Subject: Blending foot for our hand blender

Hello,

We need a detachable blending foot for our household hand blender: the immersion shaft that clicks onto the motor handle and carries a guarded blade. It will go into new sets and sell as a spare, 200,000 a year. It should cost us no more than €6 to make.

Cooks use it in boiling soup, curry and fruit, a minute or so at a time, perhaps 50 hours in all, and never oil it. It must not rust, stain or taint, and must meet EU food-contact rules. It is rinsed after each use but need not survive a dishwasher. Nothing may get inside; we test at 0.2 bar. It must not suck itself onto the pan, and the blade must stay at least 5 mm inside the guard's edge.

It must enter our 75 mm beaker and reach 140 mm deep before the joint with the handle gets wet. Keep it under 230 mm long and 225 g. The motor runs at up to 15,000 rpm and stalls at 1 N m. People will pull the guard lengthwise with 100 N.

The handle is fixed. Its flat end is 56 mm across, and the foot should meet it flush. On it stands a collar, 45 mm outside, 20 mm high, bored for a 30 mm fit. Two opposite sprung tongues want openings 8 mm wide and 3.5 mm high, with the lower edge 7 mm above the flat end. A quarter turn away are two slots for keys 2.8 mm wide and 1.2 mm proud. The driver in the middle has six 1.6 mm grooves, is 8 mm across and 5.6 mm at the root, and ends 8 mm above the flat end. These sizes are nominal; the handle has the clearance. Cooks should see which way round the foot goes, and not have to line up the driver.

We have presses, die casting, moulding for plastics and rubber, lathes, mills, grinding, welding, heat treatment, plating and painting, and the usual suppliers of bearings, seals, castings, sintered parts, springs and fasteners.

Regards,
Product management, kitchen appliances

**Design reasoning**

**What the brief comes down to**

- Speed: 15,000 rpm on a long, thin rotor. Whirl must lie well above that.
- Torque: 1 N m at stall, through every joint from driver to blade.
- Pull: 100 N from guard to tongues.
- Water: food is driven at the lower end, and rinse water reaches the upper end.
- Room: a 75 mm beaker, 140 mm of reach, 225 g.

**Decisions from the handle to the blade**

1. **A steel tube with a welded steel bell.** A one-piece plastic foot would be cheaper, but curry stains it and boiling soup softens it. It is also too flexible to keep two bearings in line: a polypropylene tube 30 mm across with a 3 mm wall has about a twelfth of the bending stiffness of a steel one of 18 x 1 mm. Drawing bell and tube from one blank would avoid the weld, but takes many more draws than the bell alone. I take 304 tube, 18 x 1 mm, 149 mm long. A 1.5 mm wall would add about 26 g and exceed the mass limit.

2. **A 5 mm shaft in two bearings.** The bearings' centres are 156.4 mm apart. For a plain steel shaft of 4.97 mm, the first whirl is (60/2π)(π/L)²(d/4)√(E/ρ) ≈ 23,600 rpm, over 1.5 times running speed. A 4 mm shaft would still clear the speed, but its blade seat, scaled down to a 2.6 mm square, would see about 275 MPa at stall, against some 290 MPa at yield.

3. **The lower bearing stands up inside the bell.** Kept inside the tube, it would leave the blade's mid-plane at least 18.5 mm beyond it. A turned steel carrier in the tube's end brings the bush within 5.6 mm of that plane, and conducts its heat to the tube.

4. **Sintered bronze bushes.** Ball bearings take the speed easily, but they cost more, and one leak ruins them. The €6 settles it. Sliding speed is π x 0.005 x 250 = 3.9 m/s, under the usual limit of about 6 m/s. Oil in the pores should serve for short runs, which the life test must show. The upper bush has a flange and sits straight in the tube, so it needs no carrier.

5. **Thrust stays at the upper bush.** A circlip and washer at each face locate the shaft. End play is 8.65 between the grooves' outer faces, less 6 for the bush, 1.0 for washers and 1.4 for clips: 0.25 mm. The coupler carries no thrust.

6. **Two barriers against food.** A 304 disc, 0.6 mm thick, closes the bell off from the tube. Its edge squeezes a silicone gasket into the bell's corner, and its 14.4 mm boss clamps a moulded FKM seal round the shaft. The boss stops on the carrier, which sets both squeezes. The seal fills the boss's hole, so no pocket faces the food, and 2 mm stay open between boss and blade for rinsing. A bought 5 x 10 x 4 lip seal keeps rinse water out of the upper end.

7. **A bell of 66 mm.** It leaves 4.5 mm all round in the beaker. Four rounded notches, 25 mm wide at the rim and 6.4 mm deep, let food out and air in, so that the bell does not seal on the pan. The wall runs 12.4 mm past the blade's highest tip, to guard it at the notches too.

8. **A two-wing blade, 39.9 mm across.** It is hardened 420 and clears the bell's wall by about 7.5 mm. One wing rises 11° and the other dips 11°, so they cut at two levels and their thrusts largely cancel. It sits on a square and is riveted: a nut would leave threads and crevices in the food. The 3.2 mm square sees 1,000/(0.208 x 3.2³) = 147 MPa at stall, so the shaft is cold-drawn 304 with a yield of 500 MPa.

9. **The housing is moulded over the tube.** Screws or glue would add pieces, work and leak paths. The polypropylene fills a groove 0.3 mm deep and a knurled band, and the tube's wall stays closed. At 100 N the groove's flank carries 100/16.7 = 6 MPa.

10. **A separate latch sleeve.** Moulding it with the housing would bury the side openings for the tongues inside the dome. As its own polypropylene piece it can have slides, and is then welded ultrasonically to the housing's collar. Its two keys take 1,000/(2 x 15.6) = 32 N each at stall. Their pointed ends find the slots, and a raised line on the housing shows where they are.

11. **An acetal coupler that finds the driver.** Its six splines have pointed ends, with flanks 25° off the axis, which turn the rotor into mesh. At stall each carries about 49 N, or 11 MPa on its flank if all six share.

**How 200,000 a year shapes the pieces**

- Bell and disc: drawn in stages, then pierced and trimmed. The bell's wall opens toward the rim so that the punch can leave. Its narrow neck needs an estimated six draws and two anneals.
- Tube: sawn, bored, turned for the bell, grooved, knurled and polished.
- Carrier: turned from bar in one chucking, so that its seats run true.
- Shaft: turned, milled for the square, ground centreless. It is not hardened, so that its end can be riveted.
- Blade: pierced, trimmed and bent in a progressive die, hardened, then ground on the bevels.
- Bushes: pressed, sintered, sized and filled with food-grade oil.
- Housing, sleeve and coupler: injection moulded, with draft and fairly even walls.
- Gasket and shaft seal: compression moulded, with the parting kept off the sealing faces.
- Thrust washers: stamped from hard 301 strip.
- Bought: two DIN 6799 size 4 circlips and the upper seal.

**Putting it together without hurting a seal**

1. Mould the housing onto the tube. This comes first, because the bell would not pass through the mould.
2. Slide the bell to the tube's shoulder and laser weld it all round.
3. Press the lower bush into the carrier, and the carrier into the tube.
4. Fit shaft seal and gasket; press the disc home on the carrier.
5. On the bench, build clip, washer, upper bush, washer and clip onto the shaft.
6. Feed the shaft in from the handle's end, with a pointed cap over its square, and press the upper bush home. No groove passes a lip.
7. Take off the cap, seat the blade and rivet it orbitally, with the shaft's far end in a close-fitting anvil.
8. Weld on the latch sleeve, press in the upper seal, then press on the coupler.

**Against the brief**

| Target | Verdict |
|---|---|
| Under 230 mm, 225 g | Met: 211 mm, about 211 g |
| 75 mm beaker | Met: 66 mm |
| 140 mm reach | Met: 166 mm from rim to top of housing |
| Blade 5 mm inside the edge | Met: 12.1 mm from the plane of the rim with end play taken up, and 12.1 - 6.4 = 5.7 mm from the notches' roots. That leaves 0.7 mm for tolerances, still to be added up. A wall 6 mm shorter would miss it there, with the rising tip level with the roots |
| 15,000 rpm | Met by calculation: whirl near 23,600 rpm for the bare shaft, an estimated 2 to 3% less with blade and coupler |
| 1 N m stall | Met by calculation: 147 MPa in the square and 80 MPa at the clip grooves, against some 290 MPa; under 5 MPa round the coupler's knurl, against some 35 MPa for acetal; the riveted joint to be tested |
| 100 N pull | Met by calculation when cold: 6 MPa at the groove, about 1.2 MPa in the sleeve's weld, 3 MPa at the latch openings, where polypropylene yields at about 30 MPa. It is far weaker near 100 °C, so a hot foot must be pulled too, and a slip would call for a second groove; the bell's laser weld to be tested |
| Fit to the handle | Rim and latch openings met, and a raised line shows the way round. Open: in the handle's collar, draft leaves the sleeve 29.1 to 29.7 mm across and the keys 2.3 to 2.6 mm wide, and at the driver's end the coupler's socket narrows to 7.9 mm and the bore between its splines to 5.5 mm, while the splines thicken to 1.7 mm. These drafts must shrink, unless the buyer confirms that the handle's clearances suit them; clicking on and finding the driver to be tested |
| 0.2 bar, no suction, 50 hours | To be tested |
| No rust, stain or taint; food-contact rules | Steels chosen for it; food-contact grades of rubber and plastic still to be named; to be tested |
| €6 | Not costed; needs quotes before release. Sintered bushes, stock tube and the moulded-on housing serve it |

Weak spots, not all settled:

- The shaft is not hardened, so seals and bushes run on plain ground bar. Riveting needs it, but lip seals usually want about 45 HRC. If the lips wear grooves within 50 hours, the shaft needs a hard coating there.
- The opposed wings give little net flow along the axis.
- The long wall keeps the blade at least 12 mm off the pan, so shallow food blends less well.
- Riveting takes an estimated 3 kN, and the slender shaft buckles at an estimated 4.8 kN, so the anvil matters.
- The shaft seal's grip is smallest when hot and at the loose end of its tolerances. The leak test must cover that.
- The silicone gasket will creep a little under its constant squeeze, and the housing seals on the tube by shrinkage alone. Heat-aged feet must pass the leak test too; a leak at the tube would call for a sealing ring there.
- The riveted blade cannot be replaced.

design.py (build123d, millimetres) builds the pieces and their assembly, and ends with product, the parts list, where each made piece names the folder of its shop programs. Its other words: bodies: what moves as one, the first standing still; joins: how the copies of a body hold; joints: a tree, each at 0 in the pose drawn; order: each copy with the way it comes from, and how far; show: about six seconds of the product at work; set: formed after fitting; part_of: the larger machine; yearly: how many are made in a year; spec: the ratings, loads, sizes and flows of such a product.

FILE: design.py
"""Detachable stainless foot of a hand blender, standing on its coupling housing with the bell upward."""

from math import radians, tan

from build123d import *


HEIGHT = 211
DRAFT, CORNER_R = 1, 0.8  # inside the mouldings
PRESS = 0.08  # interference of the knurled fits, on the diameter; the knurl adds 0.2
CHAMFER, BREAK, LEAD_L = 0.3, 0.1, 1  # lead-ins of what is pressed together
FLANGE_T = 1.5  # bush carrier and upper bush stop on the tube's ends

# Bell: outside sizes, depths below the rim
BELL_T, RIM_D = 0.8, 66
FLARE_D, FLARE_DEPTH, FLARE_R = 59, 12, 20
BELLY_D, BELLY_DEPTH, BELLY_R = 54.5, 25, 50
LEDGE_D, LEDGE_DEPTH, LEDGE_R = 45.5, 37, 3.2  # corner that seats the gasket
FLOOR_SLOPE, NECK_R, BELL_DEPTH = 20, 2.4, 49
NECK_BORE, NECK_PLAY = 17.6, 0.1  # ironed to size; it slides over the tube's turned end, and the shoulder squares it
NOTCHES, NOTCH_W, NOTCH_FLANK, NOTCH_R, NOTCH_CORNER = 4, 21.5, 39, 8, 5

# Disc and gasket: heights above the disc's edge
DISC_T, DISC_D, DISC_Z = 0.6, 44, HEIGHT - 34
DISC_SLOPE, BOSS_D, BOSS_H, BOSS_ROOT, BOSS_CORNER = 12, 14.4, 16, 5, 1.8
BOSS_HOLE, TRIM = 8, 4  # the hole that the shaft seal fills, and stock that is trimmed off the edge
GASKET_BORE, SQUEEZE = 40, 0.3  # the bed under the disc, and what bell and disc each press it in by

# Blade: flat sizes, x along the wings
BLADE_T, HUB_D, BLADE_Z, BLADE_POSE = 1, 10.2, HEIGHT - 16, 22
EDGE_CENTRE, EDGE_R = (5.5, 11), 15
BACK_CENTRE, BACK_R = (7, 18), 15.7
TIP_R, ROOT_R = 1.1, 1
BEND_X, BEND_R, BEND_K, WING_TILT = 5.5, 1.6, 0.43, 11
EDGE_ANGLE, EDGE_LAND = 30, 0.05  # the rising wing's bevel lies underneath

# Tube: its wall is unbroken, and both ends are faced and bored
TUBE_D, TUBE_WALL = 18, 1
TUBE_Z, TUBE_L = 28, 149  # both ends
KEY_D, KEY_W, KEY_Z, KEY_KNURL_L = 17.4, 2, 6.5, 4  # a groove and a knurled band key the housing
TUBE_SEAT_D, CARRIER_SEAT_L, BUSH_SEAT_L = 16.4, 10, 5.5  # H7, for the bush carrier and the upper bush
TUBE_BORE, TUBE_END_D = TUBE_D - 2 * TUBE_WALL, NECK_BORE - NECK_PLAY

# Housing
HOUSING_D, HOUSING_H, HOUSING_TAPER, DOME_R, SEAM = 56, 45.5, 1.5, 23, 0.4
WALL, COLLAR_D, COLLAR_DRAFT = 2.4, 22, 0.6
GUSSETS, GUSSET_T, GUSSET_Z = 6, 1.2, 34
MARK_W, MARK_H, MARK_L = 1.2, 0.4, 6  # raised line on the far side, in line with a rib of the latch sleeve

SLEEVE_D, SLEEVE_WALL, SLEEVE_Z, SLEEVE_LEAD = 30, 2, 1, 1.2
LATCH_W, LATCH_H, LATCH_Z = 8, 3.5, 6
RIBS, RIB_ANGLE, RIB_W, RIB_H, RIB_Z, RIB_POINT, RIB_TIP = 2, 90, 2.8, 1.2, 3, 4, 0.3

# Ultrasonic shear joint of sleeve and housing: the skirt's bead, drawn as moulded, melts against the collar and fills its chamfer
SKIRT_H, SLEEVE_PLAY = 5, 0.1
BEAD, BEAD_H, TRAP = 0.3, 2.5, 1  # the bead's interference a side, its length, and the chamfer

# Bearings: sintered bushes, the lower one 5 x 9 x 8, the upper one flanged and seated in the tube
BUSH_BORE, BUSH_D, BUSH_L, UPPER_BUSH_L = 5, 9, 8, 6
BUSH_PRESS, CLOSE_IN = 0.03, 0.02  # interference, and what it takes from the lower bush's bore, which is sized so much over
WASHER_D, WASHER_BORE, WASHER_T, END_PLAY = 10, 5.1, 0.5, 0.25

# Seals: both sit in a bore of SEAL_D; the upper one is a radial lip seal 5 x 10 x 4
SEAL_D, SEAL_GRIP, UPPER_SEAL_H, SEAL_STOP_T = 10, 0.1, 4, 1
SEAL_H, SEAL_RIM, SEAL_SQUEEZE = 2.5, 1.4, 0.2  # shaft seal: its rim as clamped, and what each side presses it in by
LIP_GRIP, LIP_T, LIP_RISE = 0.4, 0.4, 0.5  # as moulded: the clamped rim tips the lip outward and takes some of its grip

# Bush carrier
CARRIER_BORE, SPIGOT_L, NOSE_R = 7.5, 9, 1.3

# Shaft
HEAD_D, HEAD_H = 4.6, 1
SHAFT_D, RUNNING_GAP = BUSH_BORE - 0.03, 0.7
TENON_D, TENON_FLATS, TENON_PLAY = 4.2, 3.2, 0.1  # square; riveting closes the play
KNURL_D, KNURL_L = 4.5, 8
LIP_LEAD = 0.15  # taper under the blade's shoulder, a side
CLIP_D, CLIP_T, GROOVE_D, GROOVE_W = 9, 0.7, 4, 0.75  # grooves for two DIN 6799 size 4 clips

# Coupler: six-spline socket for the motor's driver
COUPLER_D, COUPLER_NECK, COUPLER_FLOOR, MOUTH = 12, 9.6, 1.5, 0.8
SPLINES, SOCKET_D, SOCKET_DEPTH, SPLINE_W, SPLINE_BORE = 6, 8, 8, 1.6, 5.6
POINT_ANGLE, POINT_RAKE = 25, 30  # the splines' pointed ends: flanks off the axis, and the ridge's fall toward it
COUPLER_L = SOCKET_DEPTH + COUPLER_FLOOR + KNURL_L

# Heights in the assembly
BOSS_BORE = BOSS_D - 2 * DISC_T
CARRIER_Z = TUBE_Z + TUBE_L
NECK_Z = HEIGHT - BELL_DEPTH
NOSE_Z = DISC_Z + BOSS_H - DISC_T  # where the boss bears on the carrier
SEAL_Z = NOSE_Z - SEAL_H
LOWER_BUSH_Z = SEAL_Z - BUSH_L
INNER_CLIP_Z = TUBE_Z - FLANGE_T + UPPER_BUSH_L + WASHER_T
OUTER_CLIP_Z = TUBE_Z - FLANGE_T - END_PLAY - WASHER_T - CLIP_T
UPPER_SEAL_Z = OUTER_CLIP_Z - RUNNING_GAP - SEAL_STOP_T  # its back
SHAFT_Z = UPPER_SEAL_Z - UPPER_SEAL_H - RUNNING_GAP - KNURL_L
COUPLER_Z = SHAFT_Z + KNURL_L - COUPLER_L
SHAFT_L = BLADE_Z - SHAFT_Z  # to the blade's shoulder
GROOVES_Z = (OUTER_CLIP_Z - SHAFT_Z, INNER_CLIP_Z + CLIP_T - GROOVE_W - SHAFT_Z)  # from the shaft's end; they set the end play

ON_BASE = (Align.CENTER, Align.CENTER, Align.MIN)


def rise(run, angle=DRAFT):
    return run * tan(radians(angle))


# Drawn pieces: the corners (radius, height) of one face, and the radii between them
NECK_D = NECK_BORE + 2 * BELL_T
BELL_LINE = [(NECK_D / 2, -BELL_DEPTH), (NECK_D / 2, -LEDGE_DEPTH - rise((LEDGE_D - NECK_D) / 2, FLOOR_SLOPE)),
             (LEDGE_D / 2, -LEDGE_DEPTH), (BELLY_D / 2, -BELLY_DEPTH), (FLARE_D / 2, -FLARE_DEPTH), (RIM_D / 2, 0)]
BELL_RADII = [NECK_R, LEDGE_R, BELLY_R, FLARE_R]
DISC_LINE = [(DISC_D / 2 + TRIM, -rise(TRIM, DISC_SLOPE)), (BOSS_D / 2, rise((DISC_D - BOSS_D) / 2, DISC_SLOPE)),
             (BOSS_D / 2, BOSS_H), (BOSS_HOLE / 2, BOSS_H)]
DISC_RADII = [BOSS_ROOT, BOSS_CORNER]


def drawn_section(corners, radii, thickness):
    with BuildSketch() as section:
        with BuildLine():
            FilletPolyline(*corners, radius=radii)
            offset(amount=thickness, side=Side.LEFT)
        make_face()
    return section.sketch


def round_corners(section, *corners, radius=CORNER_R):
    fillet([section.vertices().sort_by_distance(corner)[0] for corner in corners], radius)


def make_bell():
    with BuildPart() as bell:
        with BuildSketch(Plane.XZ):
            add(drawn_section(BELL_LINE, BELL_RADII, BELL_T))
        revolve(axis=Axis.Z)
        # The rim is trimmed level, with rounded notches that let the food out
        with BuildSketch() as trim:
            with BuildLine():
                FilletPolyline((-RIM_D, 0), (-NOTCH_W / 2, 0), (0, -rise(NOTCH_W / 2, NOTCH_FLANK)), (NOTCH_W / 2, 0), (RIM_D, 0),
                               radius=[NOTCH_CORNER, NOTCH_R, NOTCH_CORNER])
                Polyline((RIM_D, 0), (RIM_D, NOTCH_W), (-RIM_D, NOTCH_W), (-RIM_D, 0))
            make_face()
        for k in range(NOTCHES):
            side = Plane.XZ.rotated((0, 0, k * 360 / NOTCHES))
            extrude(side * trim.sketch, RIM_D, side.z_dir, mode=Mode.SUBTRACT)
    return bell.part


def make_disc():
    with BuildPart() as disc:
        with BuildSketch(Plane.XZ):
            add(drawn_section(DISC_LINE, DISC_RADII, DISC_T))
        revolve(axis=Axis.Z)
        Cylinder(DISC_D / 2, 3 * BOSS_H, mode=Mode.INTERSECT)
    return disc.part


def make_gasket():
    """As moulded: it cradles the disc's edge, and is squeezed into the corner of the bell."""
    bore, lip, bed, low = GASKET_BORE / 2, DISC_D / 2, SQUEEZE - DISC_T, -2 * LEDGE_R
    with BuildPart() as gasket:
        with BuildSketch(Plane.XZ) as section:
            Polygon((RIM_D / 2, 0), (lip, 0), (lip, bed), (bore, bed + rise(lip - bore, DISC_SLOPE)), (bore, low), (RIM_D / 2, low), align=None)
            with Locations((0, HEIGHT - DISC_Z)):
                add(drawn_section(BELL_LINE, BELL_RADII, BELL_T - SQUEEZE), mode=Mode.SUBTRACT)
        revolve(section.sketch.faces().sort_by(Axis.X)[0], Axis.Z)
    return gasket.part


def blade_blank():
    """The blade in the flat: the convex edges lead."""
    with BuildSketch() as wing:
        with Locations(EDGE_CENTRE):
            Circle(EDGE_R)
        with Locations(BACK_CENTRE):
            Circle(BACK_R, mode=Mode.SUBTRACT)
        split(bisect_by=Plane.YZ.offset(TENON_D / 2 + 1))
        fillet(wing.vertices().sort_by(Axis.X)[-1], TIP_R)
    with BuildSketch() as blank:
        Circle(HUB_D / 2)
        with PolarLocations(0, 2):
            add(wing.sketch)
        fillet([v for v in blank.vertices() if abs(v.X) < HUB_D / 2 and abs(v.Y) > 1], ROOT_R)
        add(tenon_section(TENON_PLAY), mode=Mode.SUBTRACT)
    return blank.sketch


def tenon_section(play=0):
    with BuildSketch() as tenon:
        Circle((TENON_D + play) / 2)
        Rectangle(TENON_FLATS + play, TENON_FLATS + play, mode=Mode.INTERSECT)
    return tenon.sketch


# The bend at a wing's root, and the move that takes the flat wing to its end
BEND_L = radians(WING_TILT) * (BEND_R + BEND_K * BLADE_T)
BEND_AXIS = Axis((BEND_X, 0, BLADE_T / 2 + BEND_R), (0, -1, 0))
WING_PLACE = Pos(BEND_AXIS.position) * Rot(0, -WING_TILT, 0) * Pos(-BEND_AXIS.position) * Pos(-BEND_L, 0, 0)


def make_blade():
    """One wing rises toward the rim and one dips toward the disc; their bevels face each other."""
    bevel = rise(BLADE_T - EDGE_LAND, 90 - EDGE_ANGLE)
    with BuildPart() as flat:
        extrude(blade_blank(), BLADE_T / 2, both=True)
    with BuildPart() as wing:
        add(flat.part)
        split(bisect_by=Plane.YZ.offset(BEND_X + BEND_L))
        with Locations((*EDGE_CENTRE, -BLADE_T / 2)):
            Cone(EDGE_R - bevel, EDGE_R - bevel + rise(BLADE_T, 90 - EDGE_ANGLE), BLADE_T, align=ON_BASE, mode=Mode.INTERSECT)
    with BuildPart() as blade:
        add(flat.part)
        Box(2 * BEND_X, 2 * HUB_D, BLADE_T, mode=Mode.INTERSECT)
        bend = revolve(blade.faces().sort_by(Axis.X)[-1], BEND_AXIS, WING_TILT, mode=Mode.PRIVATE)
        for half in (bend, WING_PLACE * wing.part):
            add([half, mirror(half, Plane.XY, mode=Mode.PRIVATE).rotate(Axis.Z, 180)])
    return blade.part


def shaft_body(tenon_l, swell=0):
    """The step at z = 0 is knurled for the coupler; the flats of the tenon drive the blade. A taper at each end opens a seal's lip."""
    r, knurl = SHAFT_D / 2, KNURL_D / 2
    with BuildPart() as shaft:
        with BuildSketch(Plane.XZ):
            Polygon((0, 0), (knurl - CHAMFER, 0), (knurl, CHAMFER), (knurl, KNURL_L), (r, KNURL_L + LEAD_L),
                    (r, SHAFT_L - LEAD_L / 2), (r - LIP_LEAD, SHAFT_L), (0, SHAFT_L), align=None)
            with Locations([(GROOVE_D / 2, z) for z in GROOVES_Z]):
                Rectangle(SHAFT_D, GROOVE_W, align=Align.MIN, mode=Mode.SUBTRACT)
        revolve(axis=Axis.Z)
        extrude(Plane.XY.offset(SHAFT_L) * tenon_section(swell), tenon_l)
    return shaft.part


def make_shaft():
    """Riveted: the tenon swells to fill the blade's hole, and its end spreads over the blade."""
    with BuildPart() as shaft:
        add(shaft_body(BLADE_T, TENON_PLAY))
        with BuildSketch(Plane.XZ) as head:
            with Locations((0, SHAFT_L + BLADE_T)):
                Rectangle(HEAD_D / 2, HEAD_H, align=Align.MIN)
            fillet(head.vertices().group_by(Axis.Y)[-1].sort_by(Axis.X)[-1], 0.9 * HEAD_H)
        revolve(axis=Axis.Z)
    return shaft.part


def make_tube():
    """z = 0 is the coupling end. The bell's neck stops on the shoulder of the other end."""
    r, bore, seat, end, shoulder = TUBE_D / 2, TUBE_BORE / 2, TUBE_SEAT_D / 2, TUBE_END_D / 2, NECK_Z - TUBE_Z
    with BuildPart() as tube:
        with BuildSketch(Plane.XZ):
            Polygon((seat + BREAK, 0), (r, 0), (r, shoulder), (end, shoulder), (end, TUBE_L - CHAMFER), (end - BREAK, TUBE_L),
                    (seat + BREAK, TUBE_L), (seat, TUBE_L - CHAMFER), (seat, TUBE_L - CARRIER_SEAT_L), (bore, TUBE_L - CARRIER_SEAT_L),
                    (bore, BUSH_SEAT_L), (seat, BUSH_SEAT_L), (seat, CHAMFER), align=None)
            with Locations((KEY_D / 2, KEY_Z)):
                Rectangle(TUBE_WALL, KEY_W, align=Align.MIN, mode=Mode.SUBTRACT)
        revolve(axis=Axis.Z)
    return tube.part


def dome(inset=0):
    """Half section of the housing's outside, or with an inset of the room under it."""
    r, top = HOUSING_D / 2 - inset, HOUSING_H - TUBE_Z - inset
    with BuildSketch() as section:
        Polygon((0, -TUBE_Z), (r, -TUBE_Z), (r - rise(TUBE_Z + top, HOUSING_TAPER), top), (0, top), align=None)
        round_corners(section, (r, top), radius=DOME_R - inset)
    return section.sketch


def make_housing():
    """z = 0 is the tube's end. Moulded over the tube: its collar fills the groove and the knurl, and shrinks tight."""
    collar, root = COLLAR_D / 2, HOUSING_H - TUBE_Z - WALL
    with BuildPart() as gusset:
        with BuildSketch(Plane.YZ.offset(collar - 1)):
            with Locations((0, GUSSET_Z - TUBE_Z)):
                Trapezoid(GUSSET_T, HOUSING_H - GUSSET_Z, 90 + DRAFT / 2, align=(Align.CENTER, Align.MIN))
        extrude(amount=HOUSING_D / 2)
        revolve(Plane.XZ * dome(WALL / 2), Axis.Z, mode=Mode.INTERSECT)
    with BuildPart() as housing:
        with BuildSketch(Plane.XZ) as section:
            add(dome())
            add(dome(WALL), mode=Mode.SUBTRACT)
            Polygon((0, 0), (collar - TRAP, 0), (collar, TRAP), (collar + rise(root, COLLAR_DRAFT), root), (0, root), align=None)
            Rectangle(KEY_D, 2 * HOUSING_H, mode=Mode.SUBTRACT)
            round_corners(section, (collar, root - WALL))
        revolve(axis=Axis.Z)
        with PolarLocations(0, GUSSETS):
            add(gusset.part)
        add(make_tube(), mode=Mode.SUBTRACT)
        chamfer(housing.edges().sort_by(Axis.Z)[-1], SEAM)
        with BuildSketch(Plane.XY.offset(-TUBE_Z)):
            with PolarLocations(HOUSING_D / 2, 1, start_angle=RIB_ANGLE):
                Rectangle(2 * MARK_H, MARK_W)
        extrude(amount=MARK_L, taper=DRAFT)
    return housing.part


def sleeve_body():
    """z = 0 is the face that stops on the housing's collar. The upper bush's flange centres the sleeve, and the boss holds the upper seal."""
    r, mouth, floor = SLEEVE_D / 2, SLEEVE_Z - TUBE_Z, -SLEEVE_WALL
    lean, bore, skirt, seat = rise(-mouth), r - SLEEVE_WALL, COLLAR_D / 2, SEAL_D / 2
    back, flange, boss = UPPER_SEAL_Z - TUBE_Z, (TUBE_D + SLEEVE_PLAY) / 2, seat + SLEEVE_WALL
    face, room, recess = back - UPPER_SEAL_H, WASHER_D / 2 + RUNNING_GAP, -FLANGE_T - 2 * SLEEVE_PLAY
    with BuildPart() as sleeve:
        with BuildSketch(Plane.XZ) as section:
            Polygon((seat + CHAMFER, face), (boss, face), (boss + rise(UPPER_SEAL_H), back - SEAL_STOP_T), (skirt, floor),
                    (bore - 2 * lean, floor), (bore - lean, mouth), (r - lean - SLEEVE_LEAD, mouth), (r - lean, mouth + 2 * SLEEVE_LEAD), (r, 0),
                    (skirt + SLEEVE_WALL, 0), (skirt + SLEEVE_WALL - rise(SKIRT_H), SKIRT_H), (skirt + 2 * SLEEVE_PLAY, SKIRT_H),
                    (skirt + SLEEVE_PLAY, BEAD_H + SLEEVE_PLAY), (skirt - BEAD + rise(BEAD_H), BEAD_H - BEAD), (skirt - BEAD, 0),
                    (flange + CHAMFER, 0), (flange, -CHAMFER), (flange, recess), (room + SLEEVE_WALL, recess),
                    (room, back + SEAL_STOP_T), (seat - SEAL_STOP_T, back + SEAL_STOP_T), (seat - SEAL_STOP_T, back), (seat, back), (seat, face + LEAD_L),
                    align=None)
            round_corners(section, (bore, floor), (skirt + SLEEVE_WALL, 0), (boss, back - SEAL_STOP_T))
        revolve(axis=Axis.Z)
        # The ribs take the motor's reaction; their points find the handle's slots
        tip = mouth + RIB_Z
        with BuildPart(mode=Mode.PRIVATE) as rib:
            for z, width in ((0, RIB_W), (tip + RIB_POINT, RIB_W - lean), (tip, RIB_TIP)):
                with BuildSketch(Plane.XY.offset(z)), Locations((r, 0)):
                    Rectangle(2 * (RIB_H - rise(-z, DRAFT / 2)), width)
            loft(ruled=True)
        with PolarLocations(0, RIBS, start_angle=RIB_ANGLE):
            add(rib.part)
    return sleeve.part


def latch_window(reach):
    with BuildPart() as window:
        with BuildSketch(Plane.YZ.offset(SLEEVE_D / 2 - 2 * SLEEVE_WALL)):
            with Locations((0, SLEEVE_Z - TUBE_Z + LATCH_Z)):
                RectangleRounded(LATCH_W, LATCH_H, 0.5, align=(Align.CENTER, Align.MIN))
        extrude(amount=reach, taper=-DRAFT)
    return window.part


def make_sleeve():
    """The handle's sprung tongues ride over the lead-in and catch in the two windows."""
    with BuildPart() as sleeve:
        add(sleeve_body())
        with PolarLocations(0, 2):
            add(latch_window(3 * SLEEVE_WALL), mode=Mode.SUBTRACT)
    return sleeve.part


def make_carrier():
    """z = 0 is the tube's end: the flange stops there and takes the ram. Spigot and nose are knurled; the steel leads the lower bush's heat away."""
    spigot, nose, flange = (TUBE_SEAT_D + PRESS) / 2, (BOSS_BORE + PRESS) / 2, TUBE_END_D / 2
    top = NOSE_Z - CARRIER_Z
    with BuildPart() as carrier:
        with BuildSketch(Plane.XZ) as section:
            Polygon((0, -SPIGOT_L), (spigot - CHAMFER, -SPIGOT_L), (spigot, LEAD_L - SPIGOT_L), (spigot, 0), (flange, 0), (flange, FLANGE_T),
                    (nose, FLANGE_T), (nose, top), (0, top), align=None)
            round_corners(section, (nose, top), radius=NOSE_R)
        revolve(axis=Axis.Z)
        with Locations((0, 0, top)):
            Hole(CARRIER_BORE / 2)
        # The seats of seal and bush, each with a lead-in
        for d, mouth, depth in ((SEAL_D, top, SEAL_H), (BUSH_D, top - SEAL_H, BUSH_L)):
            with Locations((0, 0, mouth)):
                Hole(d / 2, depth)
                Cone(d / 2, d / 2 + BREAK, CHAMFER, align=(Align.CENTER, Align.CENTER, Align.MAX), mode=Mode.SUBTRACT)
    return carrier.part


def make_lower_bush():
    with BuildPart() as bush:
        Cylinder((BUSH_D + BUSH_PRESS) / 2, BUSH_L, align=ON_BASE)
        Hole((BUSH_BORE + CLOSE_IN) / 2)
        chamfer(bush.edges().filter_by(GeomType.CIRCLE), CHAMFER)
    return bush.part


def make_upper_bush():
    """The flange stops on the tube's end at z = 0; the tube aligns the bush and takes its heat. Its two faces bear the thrust."""
    with BuildPart() as bush:
        Cylinder(TUBE_D / 2, FLANGE_T, align=ON_BASE)
        with BuildSketch():
            Circle((TUBE_SEAT_D + BUSH_PRESS) / 2)
        extrude(amount=FLANGE_T - UPPER_BUSH_L)
        Hole(BUSH_BORE / 2)
        rims = bush.edges().filter_by(GeomType.CIRCLE).group_by(Axis.Z)
        chamfer(rims[0] + [rims[-1].sort_by(SortBy.RADIUS)[0]], CHAMFER)
    return bush.part


def make_washer():
    with BuildPart() as washer:
        Cylinder(WASHER_D / 2, WASHER_T, align=ON_BASE)
        Hole(WASHER_BORE / 2)
    return washer.part

def make_coupler():
    """Pressed on until the floor of its bore meets the shaft's end. The pointed splines turn the rotor into mesh with the driver."""
    r, neck, bore, socket = COUPLER_D / 2, COUPLER_NECK / 2, (KNURL_D - PRESS) / 2, SOCKET_D / 2
    step, floor = SOCKET_DEPTH + 2, COUPLER_L - KNURL_L
    half, lean = SPLINE_W / 2, rise(SOCKET_DEPTH, DRAFT / 2)
    point = MOUTH + rise(half, 90 - POINT_ANGLE)
    with BuildPart() as spline:
        with BuildSketch(Plane.YZ.offset(socket + CHAMFER)):
            Polygon((0, MOUTH), (half, point), (half + lean, floor), (-half - lean, floor), (-half, point), align=None)
        extrude(amount=SPLINE_BORE / 2, dir=(-1, 0, rise(1, POINT_RAKE)))
        Cone(SPLINE_BORE / 2, SPLINE_BORE / 2 - lean, SOCKET_DEPTH, align=ON_BASE, mode=Mode.SUBTRACT)
        split(bisect_by=Plane.XY.offset(SOCKET_DEPTH), keep=Keep.BOTTOM)
    with BuildPart() as coupler:
        with BuildSketch(Plane.XZ) as section:
            Polygon((socket + MOUTH, 0), (r, 0), (r - rise(SOCKET_DEPTH), SOCKET_DEPTH), (neck + rise(KNURL_L), step), (neck, COUPLER_L),
                    (bore + CHAMFER, COUPLER_L), (bore, COUPLER_L - LEAD_L), (bore, floor), (0, floor),
                    (0, SOCKET_DEPTH), (socket - lean, SOCKET_DEPTH), (socket, MOUTH), align=None)
            round_corners(section, (r, SOCKET_DEPTH), (neck, step))
        revolve(axis=Axis.Z)
        with PolarLocations(0, SPLINES):
            add(spline.part)
    return coupler.part


def make_seal():
    """As moulded. The boss clamps its rim; its closed face fills the boss's hole and rises to the lip. The hollow behind holds grease."""
    r, hole, lip, rim = SEAL_D / 2 + SEAL_GRIP, (BOSS_HOLE + SEAL_GRIP) / 2, SHAFT_D / 2 - LIP_GRIP, SEAL_D / 2 - SEAL_RIM
    flush = SEAL_H + SEAL_SQUEEZE + DISC_T
    top = flush + LIP_RISE
    with BuildPart() as seal:
        with BuildSketch(Plane.XZ):
            Polygon((rim, -SEAL_SQUEEZE), (r, -SEAL_SQUEEZE), (r, SEAL_H + SEAL_SQUEEZE), (hole, SEAL_H + SEAL_SQUEEZE), (hole, flush),
                    (lip + LIP_T, top), (lip, top), (lip, top - LIP_T), (rim, top - LIP_T - (rim - lip)), align=None)
        revolve(axis=Axis.Z)
    return seal.part


def make_upper_seal():
    """Bought: the open side and the lip face the coupler, and keep rinse water out of the bush and the tube."""
    r, lip, h = SEAL_D / 2, SHAFT_D / 2 - SEAL_GRIP, UPPER_SEAL_H
    with BuildPart() as seal:
        with BuildSketch(Plane.XZ):
            Polygon((lip + 0.5, 0), (r + SEAL_GRIP, 0), (r + SEAL_GRIP, h), (r - 0.8, h), (r - 0.8, 1), (lip + 1.1, 1),
                    (lip + 1.1, h - 0.5), (lip + 0.4, h - 0.5), (lip, h - 1), (lip, h - 1.5), align=None)
        revolve(axis=Axis.Z)
    return seal.part


def make_clip():
    """Bought: DIN 6799 size 4."""
    with BuildPart() as clip:
        with BuildSketch():
            Circle(CLIP_D / 2)
            Circle(GROOVE_D / 2, mode=Mode.SUBTRACT)
            Rectangle(CLIP_D, 0.8 * GROOVE_D, align=(Align.MIN, Align.CENTER), mode=Mode.SUBTRACT)
        extrude(amount=CLIP_T)
    return clip.part


if __name__ == "__main__":
    washer, clip, turned, flipped = make_washer(), make_clip(), Rot(0, 0, BLADE_POSE), Rot(180, 0, 0)
    assembly = Compound(children=[
        Pos(0, 0, TUBE_Z) * make_housing(),  # Housing-1
        Pos(0, 0, TUBE_Z) * make_tube(),  # Tube-1
        Pos(0, 0, HEIGHT) * make_bell(),  # Bell-1
        Pos(0, 0, DISC_Z) * make_disc(),  # Disc-1
        Pos(0, 0, DISC_Z) * make_gasket(),  # Disc gasket-1
        Pos(0, 0, CARRIER_Z) * make_carrier(),  # Bush carrier-1
        Pos(0, 0, SEAL_Z) * make_seal(),  # Shaft seal-1
        Pos(0, 0, LOWER_BUSH_Z) * make_lower_bush(),  # Lower bush-1
        Pos(0, 0, TUBE_Z) * make_sleeve(),  # Latch sleeve-1
        Pos(0, 0, TUBE_Z) * flipped * make_upper_bush(),  # Upper bush-1
        Pos(0, 0, UPPER_SEAL_Z) * flipped * make_upper_seal(),  # Upper seal-1
        Pos(0, 0, SHAFT_Z) * turned * make_shaft(),  # Shaft-1
        Pos(0, 0, BLADE_Z + BLADE_T / 2) * turned * make_blade(),  # Blade-1
        Pos(0, 0, INNER_CLIP_Z) * clip,  # Circlip-1
        Pos(0, 0, OUTER_CLIP_Z) * clip,  # Circlip-2
        Pos(0, 0, INNER_CLIP_Z - WASHER_T) * washer,  # Thrust washer-1
        Pos(0, 0, OUTER_CLIP_Z + CLIP_T) * washer,  # Thrust washer-2
        Pos(0, 0, COUPLER_Z) * make_coupler(),  # Coupler-1
    ])

UP, DOWN = [0, 0, 1], [0, 0, -1]
product = {
    "name": "Hand blender foot",
    "yearly": 200000,
    "part_of": "hand blender",
    "pieces": {
        "Housing": {"folder": "housing", "material": "PP", "finish": "black plastic"},
        "Tube": {"folder": "tube", "material": "stainless steel 304", "finish": "stainless steel"},
        "Bell": {"folder": "bell", "material": "stainless steel 304", "finish": "brushed stainless steel"},
        "Disc": {"folder": "disc", "material": "stainless steel 304", "finish": "brushed stainless steel"},
        "Disc gasket": {"folder": "disc_gasket", "material": "silicone", "finish": "black rubber"},
        "Bush carrier": {"folder": "bush_carrier", "material": "stainless steel 304", "finish": "stainless steel"},
        "Shaft seal": {"folder": "shaft_seal", "material": "rubber FKM", "finish": "black rubber"},
        "Upper seal": {"bought": "radial lip seal 5 x 10 x 4, FKM", "material": "rubber FKM", "finish": "black rubber", "grams": 0.5},
        "Lower bush": {"folder": "lower_bush", "material": "sintered bronze", "finish": "bronze"},
        "Latch sleeve": {"folder": "latch_sleeve", "material": "PP", "finish": "black plastic"},
        "Upper bush": {"folder": "upper_bush", "material": "sintered bronze", "finish": "bronze"},
        # The shaft is of cold-drawn bar (+C800, yield 500 MPa)
        "Shaft": {"folder": "shaft", "material": "stainless steel 304", "finish": "stainless steel", "set": True},
        "Blade": {"folder": "blade", "material": "stainless steel 420", "finish": "stainless steel"},
        "Circlip": {"bought": "DIN6799 4", "material": "stainless spring steel 301", "finish": "stainless steel"},
        "Thrust washer": {"folder": "thrust_washer", "material": "stainless spring steel 301", "finish": "stainless steel"},
        "Coupler": {"folder": "coupler", "material": "acetal (POM)", "finish": "white plastic"},
    },
    # The thrust washers lie loose on the shaft and are dragged round with it
    "bodies": {"foot": ["Housing-1"], "rotor": ["Shaft-1", "Blade-1", "Circlip-1", "Circlip-2", "Thrust washer-1", "Thrust washer-2", "Coupler-1"]},
    "joins": [
        ["Bell-1", "Tube-1", "weld"],  # laser, all round the neck, which is held against the tube's shoulder
        ["Housing-1", "Tube-1", "overmould"],
        ["Latch sleeve-1", "Housing-1", "weld"],  # ultrasonic shear joint, tight all round; the jig lines a rib up with the housing's mark
        ["Upper bush-1", "Tube-1", "press"],  # home on its flange, by a hollow ram
        ["Upper seal-1", "Latch sleeve-1", "press"],
        ["Lower bush-1", "Bush carrier-1", "press"],  # on a stepped arbor, flush with the floor of the seal's seat
        ["Shaft seal-1", "Bush carrier-1", "press"],
        ["Bush carrier-1", "Tube-1", "press"],  # knurled; home on its flange
        ["Disc-1", "Bush carrier-1", "press"],  # knurled; home on the nose, which sets the squeeze of gasket and shaft seal
        ["Shaft-1", "Blade-1", "stake"],  # orbitally, with the shaft's other end standing in a close-fitting anvil
        ["Circlip-1", "Shaft-1", "snap"],
        ["Circlip-2", "Shaft-1", "snap"],
        ["Coupler-1", "Shaft-1", "press"],  # knurled; against an anvil under the rivet head
    ],
    "joints": [{"name": "spin", "type": "hinge", "on": "foot", "moves": "rotor", "at": [0, 0, BLADE_Z], "axis": DOWN}],
    "order": [
        {"put": ["Tube-1"]},
        # The housing is moulded in place, not slid on, and before the bell, which would not pass through the mould
        {"put": ["Housing-1"], "from": DOWN, "travel": 25},
        {"put": ["Bell-1"], "from": UP, "travel": 20},
        {"group": "carrier", "steps": [{"put": ["Bush carrier-1"]}, {"put": ["Lower bush-1"], "from": UP, "travel": 15}]},
        {"put": ["@carrier"], "from": UP, "travel": 46},
        {"put": ["Shaft seal-1"], "from": UP, "travel": 26},
        {"put": ["Disc gasket-1"], "from": UP, "travel": 41},
        {"put": ["Disc-1"], "from": UP, "travel": 41},
        {"group": "spindle", "steps": [
            {"put": ["Shaft-1"]},
            {"put": ["Circlip-1"], "from": [-1, 0, 0], "travel": 10},
            {"put": ["Thrust washer-1"], "from": DOWN, "travel": 25},
            {"put": ["Upper bush-1"], "from": DOWN, "travel": 25},
            {"put": ["Thrust washer-2"], "from": DOWN, "travel": 20},
            {"put": ["Circlip-2"], "from": [-1, 0, 0], "travel": 10}]},
        # Each end of the shaft enters its seal from behind, and no groove passes a lip; a pointed cap covers the tenon on its way in
        {"put": ["@spindle"], "from": DOWN, "travel": HEIGHT},
        {"put": ["Blade-1"], "from": UP, "travel": 21},
        {"put": ["Latch sleeve-1"], "from": DOWN, "travel": 35},
        {"put": ["Upper seal-1"], "from": DOWN, "travel": 25},
        {"put": ["Coupler-1"], "from": DOWN, "travel": 20},
    ],
    "show": [{"move": {"spin": 360}, "seconds": 2}, {"move": {"spin": 3240}, "seconds": 4, "steady": True}],
    "spec": {
        "size": [RIM_D, RIM_D, HEIGHT],
        "grams": 211,
        # Stall torque, and the pull that reaches the tube through the bell's weld; the handle that takes both is left out
        "loads": [{"joint": "spin", "newton_metres": 1}, {"on": "Tube-1", "newtons": 100, "way": UP, "at": [0, TUBE_D / 2, NECK_Z]}],
    },
}
